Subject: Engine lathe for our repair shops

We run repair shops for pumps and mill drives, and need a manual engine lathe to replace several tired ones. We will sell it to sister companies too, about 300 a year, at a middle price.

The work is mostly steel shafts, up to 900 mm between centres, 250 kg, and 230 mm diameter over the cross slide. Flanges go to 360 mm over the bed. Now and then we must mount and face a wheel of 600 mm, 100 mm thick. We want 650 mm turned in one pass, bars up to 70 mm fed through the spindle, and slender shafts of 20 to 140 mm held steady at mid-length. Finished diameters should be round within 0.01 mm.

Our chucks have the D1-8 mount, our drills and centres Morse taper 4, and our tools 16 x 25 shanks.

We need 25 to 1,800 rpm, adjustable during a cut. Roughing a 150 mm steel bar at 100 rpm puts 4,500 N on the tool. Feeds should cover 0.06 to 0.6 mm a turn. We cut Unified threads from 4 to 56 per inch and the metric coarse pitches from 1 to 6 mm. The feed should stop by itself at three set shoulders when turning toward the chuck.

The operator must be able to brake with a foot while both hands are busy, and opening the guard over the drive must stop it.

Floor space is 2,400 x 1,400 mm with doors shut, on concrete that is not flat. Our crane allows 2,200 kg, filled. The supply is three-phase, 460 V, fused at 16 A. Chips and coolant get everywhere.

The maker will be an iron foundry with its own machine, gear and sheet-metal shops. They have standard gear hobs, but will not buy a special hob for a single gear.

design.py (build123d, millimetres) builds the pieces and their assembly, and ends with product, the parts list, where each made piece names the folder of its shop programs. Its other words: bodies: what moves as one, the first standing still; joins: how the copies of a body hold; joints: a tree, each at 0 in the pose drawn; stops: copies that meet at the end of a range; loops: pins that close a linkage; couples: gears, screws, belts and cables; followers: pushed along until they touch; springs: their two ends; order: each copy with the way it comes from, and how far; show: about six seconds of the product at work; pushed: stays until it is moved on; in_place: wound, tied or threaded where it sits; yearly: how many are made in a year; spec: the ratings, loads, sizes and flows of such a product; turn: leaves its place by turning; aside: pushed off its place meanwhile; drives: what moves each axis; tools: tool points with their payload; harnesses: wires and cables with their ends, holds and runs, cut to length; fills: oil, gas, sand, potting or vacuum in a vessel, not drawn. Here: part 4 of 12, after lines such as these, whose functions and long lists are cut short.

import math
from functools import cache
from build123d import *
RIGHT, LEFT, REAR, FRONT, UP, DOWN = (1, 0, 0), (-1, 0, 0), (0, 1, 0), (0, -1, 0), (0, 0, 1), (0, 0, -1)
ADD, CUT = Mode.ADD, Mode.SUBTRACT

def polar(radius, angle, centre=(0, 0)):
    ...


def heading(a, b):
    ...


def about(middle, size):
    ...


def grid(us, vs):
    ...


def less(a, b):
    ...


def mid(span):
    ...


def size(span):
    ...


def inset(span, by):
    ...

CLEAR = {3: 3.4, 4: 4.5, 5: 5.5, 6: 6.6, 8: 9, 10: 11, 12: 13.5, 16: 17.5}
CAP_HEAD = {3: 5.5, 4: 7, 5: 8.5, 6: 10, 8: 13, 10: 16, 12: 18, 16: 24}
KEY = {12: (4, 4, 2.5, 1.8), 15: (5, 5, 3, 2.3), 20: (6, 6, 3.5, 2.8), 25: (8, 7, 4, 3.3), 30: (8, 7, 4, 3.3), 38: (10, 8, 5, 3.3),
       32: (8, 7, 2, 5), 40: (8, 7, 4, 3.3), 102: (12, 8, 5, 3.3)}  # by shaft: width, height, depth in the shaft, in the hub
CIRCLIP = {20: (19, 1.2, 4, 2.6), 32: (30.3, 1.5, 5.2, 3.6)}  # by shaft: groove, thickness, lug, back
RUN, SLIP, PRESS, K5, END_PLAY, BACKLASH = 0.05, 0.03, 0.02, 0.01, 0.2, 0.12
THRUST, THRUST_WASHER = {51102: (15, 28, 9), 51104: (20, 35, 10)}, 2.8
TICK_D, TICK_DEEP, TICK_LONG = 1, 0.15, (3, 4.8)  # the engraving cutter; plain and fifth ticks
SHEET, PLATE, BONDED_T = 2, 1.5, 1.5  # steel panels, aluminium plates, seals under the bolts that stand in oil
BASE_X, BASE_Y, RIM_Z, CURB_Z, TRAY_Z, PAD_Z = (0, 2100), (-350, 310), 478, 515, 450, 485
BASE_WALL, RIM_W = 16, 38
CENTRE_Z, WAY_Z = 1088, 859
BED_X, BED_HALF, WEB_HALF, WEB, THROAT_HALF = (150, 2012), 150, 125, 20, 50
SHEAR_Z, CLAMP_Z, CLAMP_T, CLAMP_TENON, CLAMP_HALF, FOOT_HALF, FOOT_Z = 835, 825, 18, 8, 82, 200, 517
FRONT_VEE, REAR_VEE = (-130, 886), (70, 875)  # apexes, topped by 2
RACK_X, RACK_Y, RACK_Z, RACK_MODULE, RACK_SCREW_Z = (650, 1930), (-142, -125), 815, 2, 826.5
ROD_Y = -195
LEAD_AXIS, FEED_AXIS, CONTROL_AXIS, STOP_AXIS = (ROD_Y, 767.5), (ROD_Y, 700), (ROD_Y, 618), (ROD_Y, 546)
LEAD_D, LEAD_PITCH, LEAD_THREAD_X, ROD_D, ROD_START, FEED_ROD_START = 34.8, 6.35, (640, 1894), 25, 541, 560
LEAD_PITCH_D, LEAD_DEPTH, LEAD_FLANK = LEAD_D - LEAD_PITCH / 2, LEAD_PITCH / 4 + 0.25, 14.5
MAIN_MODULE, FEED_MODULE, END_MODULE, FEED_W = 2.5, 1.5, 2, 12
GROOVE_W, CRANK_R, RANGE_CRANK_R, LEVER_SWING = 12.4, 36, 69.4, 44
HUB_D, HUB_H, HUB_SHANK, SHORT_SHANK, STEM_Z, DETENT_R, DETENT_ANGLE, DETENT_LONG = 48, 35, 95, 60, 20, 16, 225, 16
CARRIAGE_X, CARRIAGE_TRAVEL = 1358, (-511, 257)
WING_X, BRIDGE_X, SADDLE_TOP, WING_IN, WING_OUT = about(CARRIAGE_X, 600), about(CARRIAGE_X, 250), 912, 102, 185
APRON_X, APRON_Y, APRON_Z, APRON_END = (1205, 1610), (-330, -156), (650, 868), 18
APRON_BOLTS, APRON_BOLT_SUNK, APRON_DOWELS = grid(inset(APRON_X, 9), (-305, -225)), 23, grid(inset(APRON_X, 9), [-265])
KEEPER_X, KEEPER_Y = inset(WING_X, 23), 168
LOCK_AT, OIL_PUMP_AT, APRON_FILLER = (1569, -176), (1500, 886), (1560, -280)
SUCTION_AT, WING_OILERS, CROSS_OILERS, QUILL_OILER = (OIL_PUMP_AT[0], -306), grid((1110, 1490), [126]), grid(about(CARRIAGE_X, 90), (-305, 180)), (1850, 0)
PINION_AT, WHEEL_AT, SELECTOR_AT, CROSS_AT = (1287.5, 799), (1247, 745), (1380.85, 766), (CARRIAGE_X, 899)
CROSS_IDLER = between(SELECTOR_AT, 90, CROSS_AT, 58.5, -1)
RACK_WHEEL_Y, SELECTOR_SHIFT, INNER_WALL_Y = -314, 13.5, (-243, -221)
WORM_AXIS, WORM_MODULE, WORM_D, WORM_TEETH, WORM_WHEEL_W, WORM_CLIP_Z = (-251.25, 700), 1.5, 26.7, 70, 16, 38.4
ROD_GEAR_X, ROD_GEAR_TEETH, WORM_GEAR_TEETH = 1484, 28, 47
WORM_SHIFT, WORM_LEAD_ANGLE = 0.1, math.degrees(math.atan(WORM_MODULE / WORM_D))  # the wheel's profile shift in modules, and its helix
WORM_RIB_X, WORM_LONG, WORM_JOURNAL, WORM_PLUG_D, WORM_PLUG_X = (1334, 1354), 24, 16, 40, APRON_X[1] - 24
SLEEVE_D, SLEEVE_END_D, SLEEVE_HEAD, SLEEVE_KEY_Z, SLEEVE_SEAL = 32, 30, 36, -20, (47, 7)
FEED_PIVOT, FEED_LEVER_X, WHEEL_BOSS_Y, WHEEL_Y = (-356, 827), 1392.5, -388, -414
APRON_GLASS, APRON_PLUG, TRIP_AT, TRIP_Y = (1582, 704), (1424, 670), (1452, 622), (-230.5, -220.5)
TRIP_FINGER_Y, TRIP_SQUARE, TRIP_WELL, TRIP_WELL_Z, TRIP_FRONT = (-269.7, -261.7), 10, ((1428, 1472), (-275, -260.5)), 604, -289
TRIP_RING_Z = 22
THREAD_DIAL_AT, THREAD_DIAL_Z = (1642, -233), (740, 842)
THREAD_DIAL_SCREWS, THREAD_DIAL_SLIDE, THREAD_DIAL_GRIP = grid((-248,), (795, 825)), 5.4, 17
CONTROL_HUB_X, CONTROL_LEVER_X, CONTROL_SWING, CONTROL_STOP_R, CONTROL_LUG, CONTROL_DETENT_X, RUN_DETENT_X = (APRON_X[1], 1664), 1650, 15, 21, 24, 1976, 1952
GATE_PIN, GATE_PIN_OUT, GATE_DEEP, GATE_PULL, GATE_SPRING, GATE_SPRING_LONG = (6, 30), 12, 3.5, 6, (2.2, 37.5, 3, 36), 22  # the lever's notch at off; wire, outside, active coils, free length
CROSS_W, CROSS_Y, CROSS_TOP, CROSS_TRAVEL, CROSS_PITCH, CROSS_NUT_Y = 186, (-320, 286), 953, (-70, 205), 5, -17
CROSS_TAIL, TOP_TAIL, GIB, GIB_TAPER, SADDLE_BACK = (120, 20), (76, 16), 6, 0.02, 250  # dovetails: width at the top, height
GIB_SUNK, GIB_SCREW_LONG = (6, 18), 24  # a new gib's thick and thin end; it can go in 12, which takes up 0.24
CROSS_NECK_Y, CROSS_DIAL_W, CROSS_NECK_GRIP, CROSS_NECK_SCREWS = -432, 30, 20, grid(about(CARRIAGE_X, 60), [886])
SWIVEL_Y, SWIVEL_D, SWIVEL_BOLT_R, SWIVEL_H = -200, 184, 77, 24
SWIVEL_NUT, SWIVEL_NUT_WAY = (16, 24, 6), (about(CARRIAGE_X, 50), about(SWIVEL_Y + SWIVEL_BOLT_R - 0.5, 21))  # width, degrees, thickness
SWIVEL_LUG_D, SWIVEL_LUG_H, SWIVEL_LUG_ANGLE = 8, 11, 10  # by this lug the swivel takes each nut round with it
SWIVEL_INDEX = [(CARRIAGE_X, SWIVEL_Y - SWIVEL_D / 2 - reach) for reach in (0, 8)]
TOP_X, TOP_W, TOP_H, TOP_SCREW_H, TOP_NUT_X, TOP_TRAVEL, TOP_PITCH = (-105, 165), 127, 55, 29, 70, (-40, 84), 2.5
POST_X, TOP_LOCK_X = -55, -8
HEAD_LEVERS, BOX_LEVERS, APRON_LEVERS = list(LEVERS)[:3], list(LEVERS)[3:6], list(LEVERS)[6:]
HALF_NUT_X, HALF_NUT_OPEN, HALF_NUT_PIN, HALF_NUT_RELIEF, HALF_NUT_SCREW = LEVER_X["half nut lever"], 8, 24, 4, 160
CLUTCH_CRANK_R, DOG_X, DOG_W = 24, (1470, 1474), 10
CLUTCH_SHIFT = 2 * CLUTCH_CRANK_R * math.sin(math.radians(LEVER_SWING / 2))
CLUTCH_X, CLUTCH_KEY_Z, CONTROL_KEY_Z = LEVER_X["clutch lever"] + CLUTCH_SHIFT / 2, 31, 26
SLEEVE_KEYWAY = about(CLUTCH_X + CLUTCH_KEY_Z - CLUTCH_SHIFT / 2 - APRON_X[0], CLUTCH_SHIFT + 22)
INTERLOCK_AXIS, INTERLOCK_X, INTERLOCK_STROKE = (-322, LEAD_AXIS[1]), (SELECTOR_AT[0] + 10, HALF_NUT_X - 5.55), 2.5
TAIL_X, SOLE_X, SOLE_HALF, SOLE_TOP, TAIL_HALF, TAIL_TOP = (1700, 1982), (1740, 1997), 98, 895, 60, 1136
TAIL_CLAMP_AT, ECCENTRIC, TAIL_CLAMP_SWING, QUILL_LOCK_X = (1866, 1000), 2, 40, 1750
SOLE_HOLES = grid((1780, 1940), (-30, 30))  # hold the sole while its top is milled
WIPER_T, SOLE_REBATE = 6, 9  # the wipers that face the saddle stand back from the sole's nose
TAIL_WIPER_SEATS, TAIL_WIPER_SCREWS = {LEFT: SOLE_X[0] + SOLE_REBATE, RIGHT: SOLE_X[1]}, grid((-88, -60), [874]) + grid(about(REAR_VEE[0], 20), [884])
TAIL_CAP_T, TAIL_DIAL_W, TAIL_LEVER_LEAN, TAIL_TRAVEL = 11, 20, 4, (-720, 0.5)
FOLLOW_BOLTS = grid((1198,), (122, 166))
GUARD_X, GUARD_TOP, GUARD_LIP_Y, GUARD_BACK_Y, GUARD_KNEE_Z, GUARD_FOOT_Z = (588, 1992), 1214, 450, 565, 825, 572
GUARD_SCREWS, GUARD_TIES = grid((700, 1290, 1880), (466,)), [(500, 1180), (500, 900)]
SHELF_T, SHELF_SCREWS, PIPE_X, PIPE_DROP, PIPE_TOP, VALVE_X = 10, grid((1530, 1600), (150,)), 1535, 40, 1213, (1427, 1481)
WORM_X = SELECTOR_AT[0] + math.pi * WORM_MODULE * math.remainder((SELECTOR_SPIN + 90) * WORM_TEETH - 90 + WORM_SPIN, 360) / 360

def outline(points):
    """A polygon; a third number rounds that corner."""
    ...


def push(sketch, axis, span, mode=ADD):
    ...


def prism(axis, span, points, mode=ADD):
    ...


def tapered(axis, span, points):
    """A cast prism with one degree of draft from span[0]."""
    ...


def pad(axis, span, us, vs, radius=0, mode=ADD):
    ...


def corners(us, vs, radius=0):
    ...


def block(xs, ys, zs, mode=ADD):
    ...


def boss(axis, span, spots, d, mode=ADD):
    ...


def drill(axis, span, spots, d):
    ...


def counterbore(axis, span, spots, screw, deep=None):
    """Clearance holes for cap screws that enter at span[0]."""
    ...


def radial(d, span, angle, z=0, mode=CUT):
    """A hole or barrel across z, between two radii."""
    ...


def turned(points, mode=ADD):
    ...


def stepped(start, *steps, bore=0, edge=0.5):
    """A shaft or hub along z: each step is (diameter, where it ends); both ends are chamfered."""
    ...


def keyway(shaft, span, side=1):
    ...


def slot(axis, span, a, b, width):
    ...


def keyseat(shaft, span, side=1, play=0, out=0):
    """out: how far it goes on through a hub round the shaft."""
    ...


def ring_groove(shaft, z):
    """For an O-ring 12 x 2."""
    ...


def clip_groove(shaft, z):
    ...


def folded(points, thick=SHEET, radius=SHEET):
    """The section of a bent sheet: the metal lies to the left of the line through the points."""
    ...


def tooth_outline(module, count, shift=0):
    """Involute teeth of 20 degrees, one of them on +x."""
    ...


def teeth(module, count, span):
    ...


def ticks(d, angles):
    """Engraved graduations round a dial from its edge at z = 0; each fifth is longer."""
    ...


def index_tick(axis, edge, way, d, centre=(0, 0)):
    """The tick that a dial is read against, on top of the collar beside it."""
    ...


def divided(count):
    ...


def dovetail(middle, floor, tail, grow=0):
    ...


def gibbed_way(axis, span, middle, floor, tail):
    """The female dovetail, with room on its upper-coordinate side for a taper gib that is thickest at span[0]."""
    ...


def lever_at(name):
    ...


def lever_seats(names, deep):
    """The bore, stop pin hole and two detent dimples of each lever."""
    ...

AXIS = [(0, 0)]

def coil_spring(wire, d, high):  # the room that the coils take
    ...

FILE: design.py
def guard_line():
    foot = BASE_Y[1] - RIM_W
    return [(foot, TRAY_Z + 4), (foot, GUARD_FOOT_Z), (GUARD_BACK_Y, GUARD_KNEE_Z), (GUARD_BACK_Y, GUARD_TOP), (GUARD_LIP_Y, GUARD_TOP), (GUARD_LIP_Y, GUARD_TOP - 22)]


def make_splash_guard():
    foot = BASE_Y[1] - RIM_W
    with BuildPart() as guard:
        prism("x", inset(GUARD_X, SHEET), folded(guard_line()))
        drill("y", (foot - SHEET, foot), GUARD_SCREWS, CLEAR[8])
    return guard.part


def make_guard_left_end():
    xs, front = (GUARD_X[0], GUARD_X[0] + SHEET), guard_line()[0][0] - SHEET
    with BuildPart() as end:
        prism("x", xs, [*guard_line()[1:5], (GUARD_LIP_Y, 1078, 5), (front, 1078, 15), (front, GUARD_FOOT_Z)])
        drill("x", xs, GUARD_TIES, CLEAR[6])
    return end.part


def make_guard_right_end():
    front = guard_line()[0][0] - 25
    with BuildPart() as end:
        prism("x", (GUARD_X[1] - SHEET, GUARD_X[1]), [(front + 25, 520), *guard_line()[1:5], (GUARD_LIP_Y, 865, 20), (365, 785, 20), (front, 775, 5), (front, 520)])
    return end.part


# ---- Saddle and apron
def front_wing(top=SADDLE_TOP):
    y, z = FRONT_VEE
    return [(-WING_OUT, SHEAR_Z), (-BED_HALF - 1, SHEAR_Z), (-BED_HALF - 1, z - BED_HALF - 1 - y), FRONT_VEE, (y + z - WAY_Z - 4, WAY_Z + 4), (-WING_IN, WAY_Z + 4), (-WING_IN, top, 6), (-WING_OUT, top, 36)]


def rear_wing():
    return [(WING_IN, WAY_Z), (BED_HALF + 1, WAY_Z), (BED_HALF + 1, SHEAR_Z), (WING_OUT, SHEAR_Z), (WING_OUT, SADDLE_TOP), (WING_IN, SADDLE_TOP)]


FRONT_WIPER_SCREWS, REAR_WIPER_SCREWS = [(-158, 878), (-116, 892)], [(112, 874), (140, 874)]


def make_saddle():
    under = WAY_Z + 4
    with BuildPart() as saddle:
        prism("x", WING_X, front_wing())
        prism("x", WING_X, rear_wing())
        block(BRIDGE_X, (-WING_IN - 4, WING_IN), (under, SADDLE_TOP))
        block(about(CARRIAGE_X, CROSS_W + 4), (WING_OUT, SADDLE_BACK), (under, SADDLE_TOP))
        prism("x", APRON_X, [(APRON_Y[0], APRON_Z[1]), (APRON_Y[0], SADDLE_TOP, 4), (-BED_HALF + 2, SADDLE_TOP), (APRON_Y[1], APRON_Z[1])])
        block(inset(APRON_X, -1), (-WING_OUT, -BED_HALF + 2), (SHEAR_Z, APRON_Z[1]), CUT)
        prism("y", (CROSS_Y[0], SADDLE_BACK), dovetail(CARRIAGE_X, SADDLE_TOP, CROSS_TAIL))
        prism("x", BRIDGE_X, [(REAR_VEE[0] - 15, under), (REAR_VEE[0] + 15, under), (REAR_VEE[0] + 3, REAR_VEE[1]), (REAR_VEE[0] - 3, REAR_VEE[1])], CUT)
        nut_way = (CROSS_NUT_Y - 25 + CROSS_TRAVEL[0], CROSS_NUT_Y + 25 + CROSS_TRAVEL[1])
        pad("z", (881, CROSS_TOP), about(CARRIAGE_X, 46), nut_way, 5, CUT)  # the slide covers it over its whole travel, and its ends stop the cross nut
        drill("y", (APRON_Y[0], nut_way[0]), [CROSS_AT], 24)  # screw and pinion lie in a closed bore
        drill("y", (APRON_Y[0], -268), [CROSS_AT], 32)
        pad("z", (APRON_Z[1], 904), about(CROSS_IDLER[0], 102), (-306, -268), 6, CUT)  # room for the cross idler
        drill("y", (APRON_Y[0], APRON_Y[0] + 20), CROSS_NECK_SCREWS, 8)
        counterbore("z", (SADDLE_TOP, APRON_Z[1]), APRON_BOLTS, 8, APRON_BOLT_SUNK)
        drill("z", (APRON_Z[1], SADDLE_TOP), [LOCK_AT], 12.2)
        drill("z", (APRON_Z[1], SADDLE_TOP), [APRON_FILLER], 20)
        drill("z", (SADDLE_TOP - 4, SADDLE_TOP), [APRON_FILLER], 26)
        drill("y", (APRON_Y[0], APRON_Y[0] + 45), [OIL_PUMP_AT], 20)
        drill("z", (APRON_Z[1], OIL_PUMP_AT[1]), [SUCTION_AT], 6)  # the pump draws from the apron, and feeds a groove along the vee
        drill("y", (APRON_Y[0], FRONT_VEE[0]), [OIL_PUMP_AT], 6)
        block(WING_X, about(FRONT_VEE[0], 4), about(FRONT_VEE[1], 8), CUT)
        drill("z", (WAY_Z, SADDLE_TOP), WING_OILERS, 6)
        drill("z", (APRON_Z[1], APRON_Z[1] + 12), APRON_DOWELS, 10)
        drill("z", (SHEAR_Z, SHEAR_Z + 22), keeper_screws(-KEEPER_Y) + keeper_screws(KEEPER_Y), 6)
        for x in WING_X:
            drill("x", about(x, 24), FRONT_WIPER_SCREWS + REAR_WIPER_SCREWS, 4)
        drill("z", (SADDLE_TOP - 24, SADDLE_TOP), SHELF_SCREWS, 10)
        drill("z", (SADDLE_TOP - 33, SADDLE_TOP), FOLLOW_BOLTS, 10)
    return saddle.part


def keeper_screws(y):
    return [(x + u, y) for x in KEEPER_X for u in (-11, 11)]


@cache
def make_keeper():
    with BuildPart() as keeper:
        pad("z", (-11, 0), about(0, 44), (-16, 24.5), 2)
        block(about(0, 44), (17, 25), (-RUN, 0), CUT)
        counterbore("z", (-11, 0), [(-11, 0), (11, 0)], 6)
    return keeper.part


@cache
def make_vee_wiper():
    y, z = FRONT_VEE
    with BuildPart() as wiper:
        prism("x", (0, WIPER_T), [(0, 0), (23, -23), (26, -23), (26, 20, 5), (-22, 20, 10), (-44, -10, 10), (-44, -40), (-21, -40), (-21, -21)])
        drill("x", (0, WIPER_T), [(u - y, v - z) for u, v in FRONT_WIPER_SCREWS], CLEAR[4])
    return wiper.part


@cache
def make_flat_wiper():
    with BuildPart() as wiper:
        block((0, WIPER_T), (0, BED_HALF - WING_IN), (0, 26))
        drill("x", (0, WIPER_T), [(u - WING_IN, v - WAY_Z) for u, v in REAR_WIPER_SCREWS], CLEAR[4])
    return wiper.part


def make_lock_block():  # its toe bears under the bed's shear, its heel under the saddle
    heel = APRON_Z[1] - SHEAR_Z
    with BuildPart() as clamp:
        prism("x", about(0, 30), [(-56, heel), (-56, -14), (32.5, -14), (32.5, 0), (20, 0, 5.5), (20, 10), (-46, 10, 5.5), (-46, heel)])
        drill("z", (-14, 10), AXIS, 12)
    return clamp.part


def clutch_pin_at():
    return polar(CLUTCH_CRANK_R, LEVER_SWING / 2 - 90, lever_at("clutch lever"))


def control_stop():
    return polar(CONTROL_STOP_R, 90, CONTROL_AXIS)


APRON_SUMP, HALF_NUT_GUIDE = ((1323, 1509), (APRON_Y[0] + 4, -200)), (718, 815)


def make_apron():
    (x0, x1), (y0, y1), (z0, z1) = APRON_X, APRON_Y, APRON_Z
    xs, front, back, floor = inset(APRON_X, APRON_END), y0 + 14, y1 - 12, z0 + 12
    with BuildPart() as apron:
        prism("z", APRON_Z, [(x0, y0, 4), (x1, y0, 4), (x1, y1), (x0, y1)])
        prism("z", (floor, z1), [(xs[0], front, 4), (xs[1], front, 4), (xs[1], back, 4), (WORM_RIB_X[1], back, 4), (WORM_RIB_X[1], back - 14), (xs[0], back - 14, 4)], CUT)
        pad("z", (z0 - 12, z0), *APRON_SUMP, 6)
        prism("x", (x1 - CONTROL_LUG, x1), [(ROD_Y - 30, z0), (ROD_Y - 30, 590, 12), (ROD_Y + 30, 590, 12), (ROD_Y + 30, z0)])
        pad("y", (TRIP_FRONT, TRIP_Y[0] - 3), inset(TRIP_WELL[0], -7), (TRIP_WELL_Z - 7, z0), 10)  # the trip finger works in a closed well
        boss("y", (TRIP_Y[0] - 3, TRIP_Y[0] - END_PLAY), [TRIP_AT], 26)
        pad("z", (TRIP_WELL_Z, floor), *TRIP_WELL, 3, CUT)
        pad("z", (z0, floor), (1366, TRIP_WELL[0][1]), (-286, -257), 4, CUT)
        boss("y", (TRIP_FINGER_Y[1] + END_PLAY, TRIP_WELL[1][1]), [TRIP_AT], 26)
        block((xs[0], ROD_GEAR_X - 2), INNER_WALL_Y, (724, 850))
        block((xs[0], WORM_RIB_X[1]), INNER_WALL_Y, (floor, 724))
        block(WORM_RIB_X, (-272, back), (floor, 718))
        block(WORM_RIB_X, (INNER_WALL_Y[0], back), (floor, 850))
        rib = (ROD_GEAR_X + 2 * FEED_W + END_PLAY, ROD_GEAR_X + 3 * FEED_W)
        block(rib, (INNER_WALL_Y[1], back), (floor, 730))
        block((ROD_GEAR_X - 12, ROD_GEAR_X - 2), (-276, INNER_WALL_Y[1]), (floor, 730))
        pad("z", (floor + 10, z1), about(SUCTION_AT[0], 24), (y0 + 4, SUCTION_AT[1] + 10), 6)
        drill("z", (floor + 10, z1), [SUCTION_AT], 6)
        block((HALF_NUT_X - 39, xs[1]), (-194, back), HALF_NUT_GUIDE)
        block(about(HALF_NUT_X, 42.4), (-194, back), HALF_NUT_GUIDE, CUT)
        block(about(HALF_NUT_X, 54 + RUN), (back - 12 - RUN, back), (HALF_NUT_GUIDE[0], z1), CUT)
        block(about(LOCK_AT[0], 30.4), (back, y1), (SHEAR_Z - 14 - END_PLAY, z1), CUT)
        boss("y", (WHEEL_BOSS_Y, RACK_WHEEL_Y - END_PLAY), [WHEEL_AT], 46)
        boss("y", (WHEEL_BOSS_Y, y0), [WHEEL_AT], 72)
        boss("y", (y0 - 18, RACK_WHEEL_Y - END_PLAY), [PINION_AT], 44)
        boss("y", (RACK_WHEEL_Y + 24 + END_PLAY, back), [PINION_AT], 42)
        boss("y", (y0 - 6, y0), [SELECTOR_AT], 70)
        boss("y", (front, RACK_WHEEL_Y - 0.1), [SELECTOR_AT], 36)
        boss("y", (front, RACK_WHEEL_Y + 2 * SELECTOR_SHIFT + 0.9), [CROSS_IDLER], 25)
        for x in about(FEED_LEVER_X, 26 + END_PLAY):  # cheeks of the feed lever
            prism("x", about(x, 10), [(y0, FEED_PIVOT[1] - 16), (FEED_PIVOT[0] - 13, FEED_PIVOT[1] - 13, 11), (FEED_PIVOT[0] - 13, FEED_PIVOT[1] + 13, 11), (y0, FEED_PIVOT[1] + 16)])
        drill("x", about(FEED_LEVER_X, 38), [FEED_PIVOT], 8 - PRESS)
        drill("y", (WHEEL_BOSS_Y, front + 4), [WHEEL_AT], 20)
        drill("y", (INNER_WALL_Y[0], y1), [WHEEL_AT], 32)
        drill("y", (y0 - 8, RACK_WHEEL_Y), [PINION_AT], 20)
        drill("y", (RACK_WHEEL_Y, y1), [PINION_AT], 26)
        drill("y", (y0 - 6, RACK_WHEEL_Y), [SELECTOR_AT], 20)
        drill("y", (INNER_WALL_Y[0], y1), [SELECTOR_AT], 32)
        drill("y", (-306, -280), [CROSS_IDLER], 12)
        drill("y", (INNER_WALL_Y[0], y1), [CROSS_IDLER], 16)  # the way of its tap
        drill("y", about(y0 + HUB_SHANK - 6, 15), [lever_at("half nut lever")], 87)
        boss("y", (front, y0 + HUB_SHANK - 12 - END_PLAY), [lever_at("half nut lever")], 30)
        boss("y", (front, y0 + SHORT_SHANK - 12 - END_PLAY), [lever_at("clutch lever")], 30)
        lever_seats(APRON_LEVERS, HUB_SHANK - 12)
        drill("y", (back, y1), [clutch_pin_at()], 20)  # the crank's pin goes in here
        drill("x", APRON_X, [LEAD_AXIS], 38)
        drill("x", (x0, rib[0]), [FEED_AXIS], SLEEVE_D)
        drill("x", (rib[0], x1), [FEED_AXIS], SLEEVE_END_D)
        for seat in ((x0, x0 + SLEEVE_SEAL[1] + 1), (x1 - SLEEVE_SEAL[1], x1)):
            drill("x", seat, [FEED_AXIS], SLEEVE_SEAL[0])
        drill("x", (x1 - CONTROL_LUG, x1), [CONTROL_AXIS], 32)
        for span, d in ((WORM_RIB_X, THRUST[51102][0]), ((WORM_RIB_X[1], xs[1]), 32), ((xs[1], x1), WORM_PLUG_D)):
            drill("x", span, [WORM_AXIS], d)
        drill("x", (SELECTOR_AT[0], x1), [INTERLOCK_AXIS], 6)
        drill("x", (x1 + GATE_PIN_OUT - GATE_PIN[1], x1), [control_stop()], GATE_PIN[0] - K5)
        drill("x", (x1 - 14, x1), THREAD_DIAL_SCREWS, 6)
        drill("y", (TRIP_FINGER_Y[1], TRIP_Y[0]), [TRIP_AT], 16)
        drill("y", (TRIP_FRONT, TRIP_WELL[1][0]), [TRIP_AT], 20)
        drill("y", (y0, front), [(FEED_LEVER_X, FEED_PIVOT[1])], 8)
        drill("y", (y0, front), [APRON_PLUG], 12)
        pad("y", (y0, y0 + 4), about(APRON_GLASS[0], 26), about(APRON_GLASS[1], 66), 12.9, CUT)
        drill("y", (y0, front), grid([APRON_GLASS[0]], about(APRON_GLASS[1], 40)), 8)
        drill("z", (z1 - 22, z1), APRON_BOLTS, 8)
        drill("z", (z1 - 18, z1), APRON_DOWELS, 10 - K5)
    return apron.part


def make_apron_plate():
    ys = (APRON_Y[0] - PLATE, APRON_Y[0])
    with BuildPart() as plate:
        prism("y", ys, [(APRON_X[0] + 4, 654), (APRON_X[1] - 6, 654), (APRON_X[1] - 6, 855), (FEED_LEVER_X + 19, 855), (FEED_LEVER_X + 19, 808, 2), (1320, 808, 8), (1285, 855), (APRON_X[0] + 4, 855)])
        for spot, d in ((WHEEL_AT, 73), (PINION_AT, 46), (SELECTOR_AT, 73), (APRON_PLUG, 24), *[(lever_at(n), HUB_D + 2) for n in APRON_LEVERS]):
            drill("y", ys, [spot], d)
        pad("y", ys, about(APRON_GLASS[0], 28), about(APRON_GLASS[1], 68), 13.9, CUT)
    return plate.part


DIAL_RING = 10  # from a handwheel to the O-ring on which its dial is set to zero


def wheel_seat(start):
    """The steps of a shaft end that takes a handwheel, its key and its nut."""
    return (15 - SLIP, start + 32), (9.6, start + 34.7), (12, start + 44)


def make_handwheel_shaft():
    seat = RACK_WHEEL_Y - WHEEL_Y
    with BuildPart() as shaft:
        stepped(-FEED_W, (20 - RUN, RACK_WHEEL_Y - WHEEL_BOSS_Y + END_PLAY), *wheel_seat(seat))
        teeth(FEED_MODULE, 18, (-FEED_W, 0))
        keyseat(15, about(seat + 16, 20))
        ring_groove(15, seat - DIAL_RING)
    return shaft.part

def make_rack_pinion():
    def z(y):
        return y - RACK_WHEEL_Y

    with BuildPart() as shaft:
        stepped(z(APRON_Y[0] - 7), (20 - RUN, 24), (26 - RUN, z(RACK_Y[1] - 2)))
        teeth(RACK_MODULE, 16, (z(RACK_Y[0] - 1), z(RACK_Y[1] - 2)))
        keyseat(20, (2, 22))
    return shaft.part


def make_selector_shaft():  # slides with its gear through the worm wheel; z = 0 at the gear's front
    groove, lock = (y - RACK_WHEEL_Y - SELECTOR_SHIFT for y in (FEED_PIVOT[0], INTERLOCK_AXIS[0]))
    with BuildPart() as shaft:
        stepped(groove - 10, (20 - RUN, groove - 5.2), (12, groove + 5.2), (20 - RUN, 72))
        keyseat(20, (1, 71))
        turned([(10, lock - 3), (10, lock + 3), (10 - INTERLOCK_STROKE, lock + 0.5), (10 - INTERLOCK_STROKE, lock - 0.5)], CUT)  # for the interlock bar
    return shaft.part


def make_interlock_bar():  # lets either the half nuts or a feed go in, never both
    with BuildPart() as bar:
        stepped(0, (6 - RUN, size(INTERLOCK_X)), edge=INTERLOCK_STROKE)
    return bar.part


def make_worm_wheel():  # hobbed straight through and bedded in on its worm, where a worm hob would cut a throat
    span, twist = (-3.6, WORM_CLIP_Z + 3.6), math.degrees(2 * WORM_WHEEL_W / (WORM_D * WORM_TEETH))
    with BuildPart() as wheel:
        stepped(span[0], (32 - RUN, span[1]))
        section = Rot(0, 0, -twist / 2) * tooth_outline(WORM_MODULE, WORM_TEETH, WORM_SHIFT)
        add(Solid.extrude_linear_with_rotation(section.face(), (0, 0, 0), (0, 0, WORM_WHEEL_W), twist))  # the teeth lean by the worm's lead angle
        drill("z", span, AXIS, 20)
        keyway(20, span)
        clip_groove(32, WORM_CLIP_Z)
    return wheel.part


def helical_groove(pitch_d, lead, deep, high, flank, span, place=Location(), play=0):
    """Cuts a right-hand trapezoidal thread along the z of a place; its groove crosses +x at z = 0."""
    lean, r, half = math.tan(math.radians(flank)), pitch_d / 2, lead / 4 + play
    section = [(r - deep, -half + deep * lean), (r + high, -half - high * lean), (r + high, half + high * lean), (r - deep, half - deep * lean)]
    turn = sweep(Plane.XZ * outline(section), Edge.make_helix(lead, lead, r), is_frenet=True, mode=Mode.PRIVATE)
    add([place * Pos(0, 0, k * lead) * turn for k in range(math.floor(span[0] / lead) - 1, math.ceil(span[1] / lead) + 1)], clean=False, mode=CUT)


def worm_blank():
    journal, _, wide = THRUST[51102]
    steps = [(journal - SLIP, WORM_RIB_X[1] + wide), (22, WORM_X - WORM_LONG / 2), (WORM_D + 2 * WORM_MODULE, WORM_X + WORM_LONG / 2), (19, ROD_GEAR_X - 1), (30, ROD_GEAR_X + 31),
             (22, WORM_PLUG_X - wide), (journal - SLIP, WORM_PLUG_X + 12)]
    with BuildPart() as shaft:
        stepped(WORM_RIB_X[1] - WORM_JOURNAL - WORM_X, *[(d, x - WORM_X) for d, x in steps])
        keyseat(30, about(ROD_GEAR_X + 15 - WORM_X, 28))
    return shaft.part


def make_worm():  # cut on its shaft, which stands between two thrust bearings
    lead = math.pi * WORM_MODULE
    with BuildPart() as worm:
        add(worm_blank())
        helical_groove(WORM_D, lead, 1.25 * WORM_MODULE, 1.2 * WORM_MODULE, 20, about(0, WORM_LONG))
    return worm.part


def make_worm_plug():  # carries the worm's end and sets its end play; it is screwed in on locking sealant
    long = APRON_X[1] - WORM_PLUG_X
    with BuildPart() as plug:
        stepped(0, (34, long - APRON_END), (WORM_PLUG_D, long))
        drill("z", (0, 14), AXIS, THRUST[51102][0])
        drill("z", (long - 5, long), grid(about(0, 26), [0]), 5)  # for a pin spanner
    return plug.part


def make_feed_sleeve():  # the rod slides through it and stays dry, so the apron's seals run on plain steel; z = 0 at the apron's left end
    def z(x):
        return x - APRON_X[0]

    with BuildPart() as sleeve:
        stepped(-SLEEVE_HEAD, (36, -4), (54, -END_PLAY), (SLEEVE_D - RUN, z(DOG_X[0])), (SLEEVE_END_D - RUN, size(APRON_X) + 2), bore=ROD_D, edge=1)
        clip_groove(SLEEVE_D, z(WORM_RIB_X[1] + END_PLAY))
        keyseat(ROD_D, about(SLEEVE_KEY_Z, 28), play=-PRESS, out=6)
        slot("y", (SLEEVE_D / 2 - KEY[SLEEVE_D][2], SLEEVE_D), *grid([0], SLEEVE_KEYWAY), KEY[SLEEVE_D][0] + RUN)
    return sleeve.part


def make_rod_gear():  # runs free on the feed sleeve until the clutch's dogs enter its face
    nose, floor = (x + END_PLAY - ROD_GEAR_X for x in DOG_X)
    with BuildPart() as gear:
        stepped(nose, (38, 2 * FEED_W))
        teeth(FEED_MODULE, ROD_GEAR_TEETH, (0, FEED_W))
        drill("z", (nose, 2 * FEED_W), AXIS, SLEEVE_END_D)
        block(about(0, 42), about(0, DOG_W + 0.2), (nose, floor), CUT)
    return gear.part


def make_feed_clutch():  # slides on the feed sleeve; the clutch lever works in its groove
    half, (face, tip) = GROOVE_W / 2, (x - CLUTCH_X for x in DOG_X)
    with BuildPart() as sleeve:
        stepped(-half - 5, (51.5, -half), (38, half), (51.5, half + 5), (43, face), (38, tip), bore=SLEEVE_D)
        for side in (-1, 1):
            block((side * DOG_W / 2, side * 21), about(0, 42), (face, tip), CUT)
        keyseat(SLEEVE_D, about(CLUTCH_KEY_Z, 28), play=-PRESS, out=6)
    return sleeve.part


@cache
def make_half_nut():
    back = APRON_Y[1] - 12 - ROD_Y
    with BuildPart() as nut:
        prism("z", (HALF_NUT_RELIEF, 36), [(-21, -39.8), (21, -39.8), (21, back - 12), (27, back - 12), (27, back), (-27, back), (-27, back - 12), (-21, back - 12)])
        drill("x", about(0, 54), AXIS, LEAD_D - LEAD_PITCH)
        drill("y", (-40, -15), [(0, HALF_NUT_PIN)], 8 - PRESS)
        helical_groove(LEAD_PITCH_D, LEAD_PITCH, LEAD_DEPTH, LEAD_DEPTH, -LEAD_FLANK, about(0, 54), put(RIGHT, 0, (0, 0), 180), BACKLASH)
    return nut.part


def cam_slot():
    """Where a half nut's pin lies in the cam disc, open and shut."""
    return polar(HALF_NUT_PIN + HALF_NUT_OPEN, 90), polar(HALF_NUT_PIN, 90 + LEVER_SWING)


def make_half_nut_cam():
    opened, shut = cam_slot()
    with BuildPart() as cam:
        stepped(0, (84, 12), bore=16)
        with BuildSketch():
            with PolarLocations(0, 2):
                SlotCenterPoint(tuple(mid(pair) for pair in zip(opened, shut)), shut, 8.2)
        extrude(amount=12, mode=CUT)
        radial(6, (0, 20), HALF_NUT_SCREW, 6)
        radial(CLEAR[6], (20, 43), HALF_NUT_SCREW, 6)
    return cam.part


FEED_LEAN, FEED_DROP = 35, FEED_PIVOT[1] - SELECTOR_AT[1]
FEED_SWING = math.degrees(math.asin(SELECTOR_SHIFT / FEED_DROP))
FEED_SECTOR_R = APRON_Y[0] - FEED_PIVOT[0] - 1.5


def feed_lever_side():
    with BuildSketch() as side:
        Circle(13)
        Rectangle(18, 26, -FEED_LEAN, align=(Align.CENTER, Align.MAX))
        Polygon((-5, 0), (-3, -FEED_DROP), (3, -FEED_DROP), (5, 0), align=None)  # the finger in the selector shaft's groove
        with Locations((0, -FEED_DROP)):
            Circle(5)
        add(Circle(FEED_SECTOR_R, mode=Mode.PRIVATE) & outline([(0, -10), (30, -10), (30, 10), (0, 10)]))
        offset(amount=2.5)
        offset(amount=-2.5)
    return side.sketch


def make_feed_lever():
    with BuildPart() as lever:
        push(feed_lever_side(), "x", about(0, 16))
        for x in (-8, 8):
            block(about(x, 6), about(0, 12), (-FEED_DROP - 6, -45), CUT)
        with Locations(Rot(-FEED_LEAN, 0, 0) * Pos(0, 0, -20)):
            Cylinder(5, 12, mode=CUT)
        drill("x", about(0, 16), AXIS, 8 + RUN)
        with Locations(*[Rot(swing - 90, 0, 0) * Pos(0, 0, FEED_SECTOR_R) for swing in (-FEED_SWING, 0, FEED_SWING)]):
            Cylinder(2, 4, mode=CUT)  # detents of the two feeds and of neutral
    return lever.part


def trip_swing():
    """How far the trip finger turns while its face pushes the clutch pin over."""
    near, high = TRIP_AT[0] - clutch_pin_at()[0], clutch_pin_at()[1] - TRIP_AT[1]
    return math.degrees(math.acos(near / math.hypot(near + CLUTCH_SHIFT, high)) - math.atan2(high, near + CLUTCH_SHIFT))


def make_trip_lever():  # a stop cam holds its foot back with about 100 N; once the clutch is out, its heel meets the apron
    reach, under = 34, APRON_Z[0] - 12 - TRIP_AT[1]
    heel = [polar(math.hypot(u, under), heading((0, 0), (u, under)) - trip_swing()) for u in (reach - 12, reach)]
    with BuildPart() as lever:
        prism("z", (0, size(TRIP_Y)), [(-15, 13, 10), (8, 13), *heel, (36, -10, 6), (24, -30, 6), (24, -90, 4), (8, -90, 4), (8, -44, 6), (-15, -24, 6)])
        drill("z", (0, size(TRIP_Y)), AXIS, 16)
    return lever.part


def make_trip_shaft():  # z = 0 at the trip lever's back
    shoulder, long = TRIP_Y[1] - TRIP_FINGER_Y[1], TRIP_Y[1] - TRIP_FINGER_Y[0] - 0.5
    with BuildPart() as shaft:
        stepped(0, (16 + 2 * PRESS, size(TRIP_Y)), (16 - RUN, shoulder))
        pad("z", (shoulder, long), *[about(0, TRIP_SQUARE - SLIP)] * 2)
        ring_groove(16, TRIP_RING_Z)
        drill("z", (long - 15, long), AXIS, 6)
    return shaft.part


def make_trip_finger():  # pushes the clutch pin close by its crank
    face, high = less(clutch_pin_at(), (TRIP_AT[0] - 6, TRIP_AT[1]))
    with BuildPart() as finger:
        prism("z", (0, size(TRIP_FINGER_Y)), [(-13, -13, 8), (13, -13, 8), (13, 36, 20), (-30, high + 21, 6), (face, high + 21, 1), (face, high - 5, 2), (-13, 37, 6)])
        pad("z", (0, size(TRIP_FINGER_Y)), *[about(0, TRIP_SQUARE)] * 2, mode=CUT)
    return finger.part


def thread_dial_side():
    x, (z0, z1) = APRON_X[1], THREAD_DIAL_Z
    return [(x, z0), (x + 60, z0, 10), (x + 68, z0 + 60, 30), (x + 68, z1 + 18, 4), (x, z1 + 18)]


def make_thread_dial_body():
    (x, y), z1, xs = THREAD_DIAL_AT, THREAD_DIAL_Z[1], (APRON_X[1], APRON_X[1] + 68)
    with BuildPart() as body:
        prism("y", (y - 29, y + 19), thread_dial_side())
        prism("x", xs, [(y - 29, z1 - 4), (y + 10, z1 + 18), (y - 29, z1 + 18)], CUT)
        drill("z", (z1, z1 + 18), [THREAD_DIAL_AT], 36)
        drill("z", THREAD_DIAL_Z, [THREAD_DIAL_AT], 10)
        drill("z", (LEAD_AXIS[1], z1), [THREAD_DIAL_AT], 12)
        slot("y", (y - 20, y + 19), (x - 19, LEAD_AXIS[1]), (x + 19, LEAD_AXIS[1]), 12.4)
        block(xs, (y + 14, y + 19), about(LEAD_AXIS[1], 28), CUT)  # clears the leadscrew
        for u, v in THREAD_DIAL_SCREWS:  # it is slid into mesh on its screws
            slot("x", xs, (u - THREAD_DIAL_SLIDE, v), (u, v), CLEAR[6])
            slot("x", (xs[0] + THREAD_DIAL_GRIP, xs[1]), (u - THREAD_DIAL_SLIDE, v), (u, v), CAP_HEAD[6] + 1)
    return body.part


def make_thread_dial():
    gear = about(LEAD_AXIS[1] - THREAD_DIAL_Z[1], 12)
    with BuildPart() as dial:
        stepped(THREAD_DIAL_Z[0] + 4 - THREAD_DIAL_Z[1], (10 - RUN, gear[0]), (10 + PRESS, gear[1]), (12 - RUN, 0), (35, 8))
        with BuildSketch(Plane.XY.offset(8)):
            with PolarLocations(14, 8):
                SlotCenterToCenter(8, TICK_D)
        extrude(amount=-TICK_DEEP, mode=CUT)
    return dial.part


def make_thread_dial_gear():  # stands clear of the leadscrew until threads are cut
    with BuildPart() as gear:
        teeth(RACK_MODULE, 16, (-6, 0))
        boss("z", (0, 6), AXIS, 20)
        drill("z", (-6, 6), AXIS, 10)
    return gear.part


def stop_notch(radius, swing, pin=5):
    """The walls of a notch that meet a pin at both ends of a swing."""
    return inset([polar(radius, angle)[1] for angle in swing], -pin / 2 - RUN)


GATE_CUP_X, GATE_FLOOR = APRON_X[1] - CONTROL_LUG - GATE_SPRING_LONG, GATE_PIN_OUT - GATE_DEEP
CONTROL_NOTCH = stop_notch(CONTROL_STOP_R, (-CONTROL_SWING, CONTROL_SWING), GATE_PIN[0])


def make_gate_cup():  # seats the spring that draws the control hub into its notch, and ends the pull
    with BuildPart() as cup:
        stepped(-3, (44, GATE_SPRING_LONG - GATE_PULL), bore=32)
        drill("z", (0, GATE_SPRING_LONG), AXIS, 39)
    return cup.part


def make_gate_spring():
    return coil_spring(*GATE_SPRING[:2], GATE_SPRING_LONG)


def make_control_hub():  # at off it is locked on the gate pin: the lever goes to the right before it goes up or down
    clip = GATE_CUP_X - 3 - CIRCLIP[32][1] - CONTROL_HUB_X[0]
    with BuildPart() as hub:
        stepped(clip - 4, (32 - RUN, 0), (54, size(CONTROL_HUB_X)), bore=ROD_D, edge=1)
        clip_groove(32, clip)
        keyseat(ROD_D, about(CONTROL_KEY_Z, 28), play=-PRESS, out=15)
        radial(12, (0, 28), 180, CONTROL_LEVER_X - CONTROL_HUB_X[0])
        radial(24, (CONTROL_FLAT, 28), 180, CONTROL_LEVER_X - CONTROL_HUB_X[0])  # seat of the lever's lock nut
        pad("y", (16.5, 27), CONTROL_NOTCH, (-5, GATE_FLOOR), 2.1, CUT)
        pad("y", (16.5, 27), about(0, GATE_PIN[0] + END_PLAY), (0, GATE_PIN_OUT + 2.5), 2.1, CUT)
    return hub.part


def bent_rod(points, radius, d, bore=0):
    with BuildPart() as rod:
        with BuildLine() as path:
            FilletPolyline(*points, radius=radius)
        with BuildSketch(Plane(points[0], z_dir=Vector(points[1]) - Vector(points[0]))):
            Circle(d / 2)
            if bore:
                Circle(bore / 2, mode=CUT)
        sweep(path=path.wire())
    return rod.part


CONTROL_REACH, CONTROL_RISE, CONTROL_LEAN, CONTROL_FLAT, CONTROL_THREAD = 86, 92, 16, 25, (13, 39)


def make_control_lever():
    return bent_rod([(0, -CONTROL_THREAD[0], 0), (0, -CONTROL_REACH, 0), (0, -CONTROL_REACH, CONTROL_RISE)], 30, 12)


# ---- Handwheels and dials
WHEEL_R, WHEEL_RIM_Z = 82, 26


@cache
def make_handwheel():
    with BuildPart() as wheel:
        with BuildSketch(Plane.XZ):
            Polygon((20, 4), (WHEEL_R, WHEEL_RIM_Z - 5), (WHEEL_R, WHEEL_RIM_Z + 5), (20, 18), align=None)
        revolve(axis=Axis.Z)
        with BuildSketch():
            Circle(WHEEL_R + 1)
            for angle in (60, 180, 300):
                Polygon(polar(30, angle - 32), polar(WHEEL_R - 2, angle - 6), polar(WHEEL_R - 2, angle + 6), polar(30, angle + 32), align=None, mode=CUT)
            Circle(34, mode=CUT)
        extrude(amount=40, mode=CUT)  # leaves three spokes
        with Locations((0, 0, WHEEL_RIM_Z)):
            Torus(WHEEL_R, 11, rotation=(0, 0, 25))
        turned([(7.5, 0), (24, 0), (22, 32, 3), (7.5, 32)])
        keyway(15, (0, 32))
        drill("z", (WHEEL_RIM_Z + 8, 40), [(WHEEL_R, 0)], 18)
        drill("z", (WHEEL_RIM_Z - 6, 40), [(WHEEL_R, 0)], 8)
    return wheel.part


def dial(d, wide, bore, count):
    with BuildPart() as ring:
        stepped(0, (d, wide), bore=bore)
        ticks(d, divided(count))
    return ring.part


def make_carriage_dial():
    return dial(98, WHEEL_BOSS_Y - WHEEL_Y - END_PLAY, 15, 50)


def make_cross_dial():
    return dial(106, CROSS_DIAL_W, 15, 100)


def make_compound_dial():
    with BuildPart() as ring:
        add(dial(72, 20, 12, 50))
        drill("z", (20 - 2.7, 20), AXIS, 15.2)  # for an O-ring 12 x 2
    return ring.part


def make_quill_dial():
    return dial(80, TAIL_DIAL_W, 15, 50)


CROSS_HANDLE_R, TOP_HANDLE_R = 36, 24


def make_cross_wheel():
    with BuildPart() as wheel:
        turned([(7.5, 0), (50, 0), (50, 6), (54, 8), (54, 32, 4), (45, 32), (45, 28), (15, 28), (15, 32), (7.5, 32)])
        keyway(15, (0, 32))
        drill("z", (14, 32), [(CROSS_HANDLE_R, 0)], 8)
    return wheel.part


def make_compound_wheel():
    with BuildPart() as wheel:
        turned([(6, 0), (34, 0), (39, 4), (39, 20, 4), (6, 20)])
        keyway(12, (0, 20))
        drill("z", (6, 20), [(TOP_HANDLE_R, 0), (-TOP_HANDLE_R, 0)], 8)
    return wheel.part


def handle(long, d):
    with BuildPart() as grip:
        with BuildSketch(Plane.XZ):
            with BuildLine():
                Polyline((0, long), (0, -12), (3.3, -12), (4, -11.3), (4, -2), (3.1, -2), (3.1, 0), (0.25 * d + 2, 0), (0.25 * d + 2, 4))
                dome = TangentArc((0, long), (d / 2, long - d / 2), tangent=(1, 0))
                belly = TangentArc(dome @ 1, (0.36 * d, long / 2), tangent=dome % 1)
                TangentArc(belly @ 1, (0.25 * d + 2, 4), tangent=belly % 1)
            make_face()
        revolve(axis=Axis.Z)
    return grip.part


@cache
def make_wheel_handle():
    return handle(88, 24)


@cache
def make_small_handle():
    return handle(56, 14)


# ---- Cross slide and compound
CROSS_NECK = corners(about(CARRIAGE_X, 85), about(CROSS_AT[1], 62), 10)


def make_cross_bracket():
    y0, y1 = CROSS_NECK_Y, APRON_Y[0]
    with BuildPart() as bracket:
        tapered("y", (y0 + 20, y1), CROSS_NECK)
        boss("y", (y0, y0 + 20), [CROSS_AT], 104)
        drill("y", (y0, y1), [CROSS_AT], 15)
        for recess in ((y0, y0 + 9 - END_PLAY), (y1 - 12, y1)):  # the thrust bearings centre themselves, the bore guides the screw
            drill("y", recess, [CROSS_AT], 29)
        counterbore("y", (y0, y1), CROSS_NECK_SCREWS, 8, y1 - y0 - CROSS_NECK_GRIP)
        index_tick("y", y0, 1, 104, CROSS_AT)
    return bracket.part


def make_cross_screw():  # z = 0 at the saddle's front
    def z(y):
        return APRON_Y[0] - y

    seat, gear = z(CROSS_NECK_Y) + END_PLAY + CROSS_DIAL_W, z(RACK_WHEEL_Y + 2 * SELECTOR_SHIFT)
    with BuildPart() as screw:
        stepped(z(CROSS_NUT_Y + 22 + CROSS_TRAVEL[1]), (20, gear), (23, 3), *wheel_seat(seat))
        teeth(FEED_MODULE, 18, (gear - FEED_W, gear))
        keyseat(15, about(seat + 16, 20))
        ring_groove(15, seat - DIAL_RING)
    return screw.part


CROSS_NUT_SLIT, BACKLASH_SCREW = (9, 13), (11, -10)


def make_cross_nut():
    top = SADDLE_TOP + CROSS_TAIL[1] + 0.5 - CROSS_AT[1]
    with BuildPart() as nut:
        block(about(0, 34), about(0, 50), (-16, top))
        drill("y", about(0, 50), AXIS, 20)
        drill("z", (top - 18, top), [(0, -14), (0, 14)], 8)
        block(about(0, 34), CROSS_NUT_SLIT, (-16, 11), CUT)  # a screw spreads the slit and takes up the backlash
        drill("y", (CROSS_NUT_SLIT[1], 25), [BACKLASH_SCREW], 6)
    return nut.part


def make_cross_slide():
    swivel = [(CARRIAGE_X, SWIVEL_Y)]
    with BuildPart() as slide:
        block(about(CARRIAGE_X, CROSS_W), CROSS_Y, (SADDLE_TOP, CROSS_TOP))
        chamfer(slide.edges().filter_by(Axis.Z), 3)
        gibbed_way("y", CROSS_Y, CARRIAGE_X, SADDLE_TOP, CROSS_TAIL)
        counterbore("z", (CROSS_TOP, SADDLE_TOP), grid([CARRIAGE_X], about(CROSS_NUT_Y, 28)), 8)
        drill("z", (CROSS_TOP - 11, CROSS_TOP), swivel, 40)
        with BuildSketch(Plane.XZ.shift_origin((CARRIAGE_X + SWIVEL_BOLT_R, 0, CROSS_TOP)).offset(-SWIVEL_Y)):  # circular T-slot
            Polygon((-4.5, 0), (-4.5, -7), (-8.5, -7), (-8.5, -13.5), (8.5, -13.5), (8.5, -7), (4.5, -7), (4.5, 0), align=None)
        revolve(axis=Axis((CARRIAGE_X, SWIVEL_Y, 0), UP), mode=CUT)
        drill("z", (SADDLE_TOP, CROSS_TOP), [(CARRIAGE_X, SWIVEL_Y + SWIVEL_BOLT_R)], 19)  # the cutter's way in, which a swivel nut bridges
        pad("z", (SADDLE_TOP, CROSS_TOP - 13), *SWIVEL_NUT_WAY, 5.5, CUT)  # the nuts go in from below
        drill("z", (SADDLE_TOP, CROSS_TOP), CROSS_OILERS, 6)
        slot("z", (CROSS_TOP - TICK_DEEP, CROSS_TOP), *SWIVEL_INDEX, TICK_D)
    return slide.part


def gib(long, tail):
    """A taper gib along z, thickest at z = 0; the origin lies on the root of the dovetail."""
    high = tail[1] - 0.5
    lean = math.tan(math.radians(30))
    with BuildPart() as strip:
        loft([Plane.XY.offset(z) * outline([(0.5 * lean, 0.5), (0.5 * lean + thick, 0.5), (high * lean + thick, high), (high * lean, high)])
              for z, thick in ((-GIB_SUNK[0], GIB + GIB_TAPER * (long - GIB_SUNK[0])), (GIB_SUNK[1] - long, GIB + GIB_TAPER * GIB_SUNK[1]))], ruled=True)
    return strip.part


@cache
def make_gib_screw():
    with BuildPart() as screw:
        stepped(-GIB_SCREW_LONG, (6, -1.5), (4.6, 0), (16, 5.5))
        block(about(0, 16), about(0, 1.6), (3.5, 5.5), CUT)
    return screw.part


def make_cross_gib():
    return gib(size(CROSS_Y), CROSS_TAIL)


def make_compound_gib():
    return gib(size(TOP_X), TOP_TAIL)


SWIVEL_BOLT_ANGLES = (105, 285)
SWIVEL_BOLTS = [polar(SWIVEL_BOLT_R, a) for a in SWIVEL_BOLT_ANGLES]
SWIVEL_X, SWIVEL_TICKS = (TOP_X[0], TOP_X[1] + TOP_TRAVEL[0]), range(240, 301, 2)


def make_swivel():
    with BuildPart() as swivel:
        stepped(-10, (40 - RUN, 0), (SWIVEL_D, 4))
        with BuildSketch(Plane.XY.offset(2)) as foot:
            Circle(SWIVEL_D / 2)
            add(outline(corners(SWIVEL_X, about(0, TOP_W))))
            fillet(foot.vertices().sort_by_distance((0, 0, 0))[:4], 10)
        extrude(amount=10)
        block(SWIVEL_X, about(0, TOP_W), (2, SWIVEL_H))
        prism("x", SWIVEL_X, dovetail(0, SWIVEL_H, TOP_TAIL))
        drill("z", (0, 12), SWIVEL_BOLTS, CLEAR[8])
        drill("z", (0, 5), [polar(SWIVEL_BOLT_R, a + SWIVEL_LUG_ANGLE) for a in SWIVEL_BOLT_ANGLES], SWIVEL_LUG_D + 0.5)
        drill("z", (SWIVEL_H, SWIVEL_H + TOP_TAIL[1]), [(TOP_NUT_X, 0)], 16)
        ticks(SWIVEL_D, SWIVEL_TICKS)
    return swivel.part


@cache
def make_swivel_nut():  # curved to the T-slot, and over twice as long as the gap in its lips
    wide, swing, thick = SWIVEL_NUT
    with BuildPart() as nut:
        with BuildSketch():
            SlotArc(Edge.make_circle(SWIVEL_BOLT_R, start_angle=-swing / 2, end_angle=swing / 2), wide)
        extrude(amount=thick)
        drill("z", (0, thick), [(SWIVEL_BOLT_R, 0)], 8)
        boss("z", (thick, thick + SWIVEL_LUG_H), [polar(SWIVEL_BOLT_R, SWIVEL_LUG_ANGLE)], SWIVEL_LUG_D)
    return nut.part


def make_compound_nut():
    floor = TOP_TAIL[1] - TOP_SCREW_H
    with BuildPart() as nut:
        block(about(0, 24), about(0, 22), (floor, 12))
        boss("z", (floor - 15, floor), AXIS, 16 + 2 * PRESS)
        drill("x", about(0, 24), AXIS, 14)
    return nut.part


TOP_BRACKET_SCREWS = [(-25, 0), (25, 0)]


def make_compound():
    with BuildPart() as slide:
        block(TOP_X, about(0, TOP_W), (0, TOP_H))
        chamfer(slide.edges().filter_by(Axis.X).group_by(Axis.Z)[-1], 2)
        gibbed_way("x", TOP_X[::-1], 0, 0, TOP_TAIL)
        block(about(POST_X, 28), about(0, TOP_W), (TOP_H - 14, TOP_H), CUT)  # T-slot
        block(about(POST_X, 46), about(0, TOP_W), (TOP_H - 24, TOP_H - 14), CUT)
        pad("z", (0, TOP_SCREW_H + 13), (TOP_NUT_X - 12 - TOP_TRAVEL[1], TOP_X[1] + 8), about(0, 36), 6.5, CUT)
        drill("x", (TOP_X[1] - 16, TOP_X[1]), [(y, TOP_SCREW_H) for y, _ in TOP_BRACKET_SCREWS], 6)
        drill("y", (-TOP_W / 2, 0), [(TOP_LOCK_X, 9)], 8)
    return slide.part


def make_compound_bracket():
    with BuildPart() as bracket:
        stepped(0, (72, 12), bore=12)
        counterbore("z", (12, 0), TOP_BRACKET_SCREWS, 6, 6.5)
        index_tick("z", 12, -1, 72)
    return bracket.part


TOP_THREAD = (TOP_NUT_X - 11 - TOP_TRAVEL[1] - TOP_X[1], TOP_NUT_X + 8 - TOP_TRAVEL[0] - TOP_X[1])


def make_compound_screw():  # z = 0 at the end of the slide
    with BuildPart() as screw:
        stepped(TOP_THREAD[0], (14, TOP_THREAD[1]), (10.8, TOP_THREAD[1] + 4), (22, 0), (12 - SLIP, 52 + END_PLAY), (9.4, 55), (12, 65))
        keyseat(12, about(42, 16))
    return screw.part


def make_post_nut():
    with BuildPart() as nut:
        block(about(0, 45), about(0, 70), (-9, 0))
        block(about(0, 27.5), about(0, 70), (0, 12))
        drill("z", (-9, 12), AXIS, 20)
    return nut.part


POST_RING_H, POST_H, POST_SUNK, POST_WINDOW, POST_THREAD = 26, 84, 14, (-6, 62), (-52, 3)


def make_post_ring():
    with BuildPart() as ring:
        stepped(0, (72, POST_RING_H), bore=21, edge=1.5)
        drill("z", (POST_RING_H - POST_SUNK, POST_RING_H), AXIS, 36.2)
    return ring.part


def make_toolpost():  # its screw presses a shank of 16 x 25 and its packing onto the ring, and so draws the T-nut up
    with BuildPart() as post:
        turned([(0, -POST_RING_H - 22), (10, -POST_RING_H - 22), (10, -POST_SUNK), (18, -POST_SUNK), (18, POST_H - 16, 20), (13, POST_H), (0, POST_H)])
        pad("x", about(0, 40), about(0, 17), POST_WINDOW, 5, CUT)
        drill("z", (60, POST_H), AXIS, 12)
    return post.part


def make_post_screw():
    with BuildPart() as screw:
        stepped(POST_THREAD[0], (12, 6), (18, 26))
        with Locations(Pos(0, 0, 17) * Rot(0, 72, 0)):
            Cylinder(4, 30, mode=CUT)
    return screw.part


def make_tommy_bar():
    with BuildPart() as bar:
        stepped(-36, (8 + PRESS, 42), edge=1.5)
    return bar.part


# ---- Tailstock
def inner_ways():
    """The underside of what stands on the inner vee and flat."""
    y, z = REAR_VEE
    return [(-SOLE_HALF, WAY_Z), (-THROAT_HALF, WAY_Z), (-THROAT_HALF, WAY_Z + 2), (y - z + WAY_Z + 2, WAY_Z + 2), REAR_VEE, (y + z - WAY_Z - 2, WAY_Z + 2), (SOLE_HALF, WAY_Z + 2)]


SET_OVER_LUG, TAIL_CORE = (1826, 1890), ((1930, TAIL_X[1] - 14), about(0, 84))


def make_tailstock_sole():
    with BuildPart() as sole:
        prism("x", SOLE_X, [*inner_ways(), (SOLE_HALF, SOLE_TOP), (-SOLE_HALF, SOLE_TOP)])
        block(SET_OVER_LUG, about(0, 100), (SOLE_TOP, 938))  # cross tongue
        drill("z", (WAY_Z, 938), [(TAIL_CLAMP_AT[0], 0)], 28)  # leaves the draw bolt room for setting over
        drill("z", (WAY_Z, SOLE_TOP), SOLE_HOLES, CLEAR[6])
        nose, seat = SOLE_X[0], TAIL_WIPER_SEATS[LEFT]
        for side in (-1, 1):
            prism("z", (WAY_Z, SOLE_TOP), [(nose, side * 32), (seat, side * 42, 12), (seat, side * SOLE_HALF), (nose, side * SOLE_HALF)], CUT)
        for way, x in TAIL_WIPER_SEATS.items():
            drill("x", (x, x - 8 * way[0]), TAIL_WIPER_SCREWS, 4)
    return sole.part


@cache
def make_tail_wiper():
    y, z = REAR_VEE
    front, rear = about(y, 2 * (z - WAY_Z))
    with BuildPart() as wiper:
        prism("x", (0, WIPER_T), [(front, WAY_Z + 2), (front + 2, WAY_Z + 2), REAR_VEE, (rear - 2, WAY_Z + 2), (rear, WAY_Z + 2), (rear, SOLE_TOP - 2, 4), (front, SOLE_TOP - 2, 4)])
        drill("x", (0, WIPER_T), TAIL_WIPER_SCREWS[2:], CLEAR[4])
    return wiper.part


def tail_cap_screws():
    return [polar(40.5, a) for a in range(45, 360, 90)]
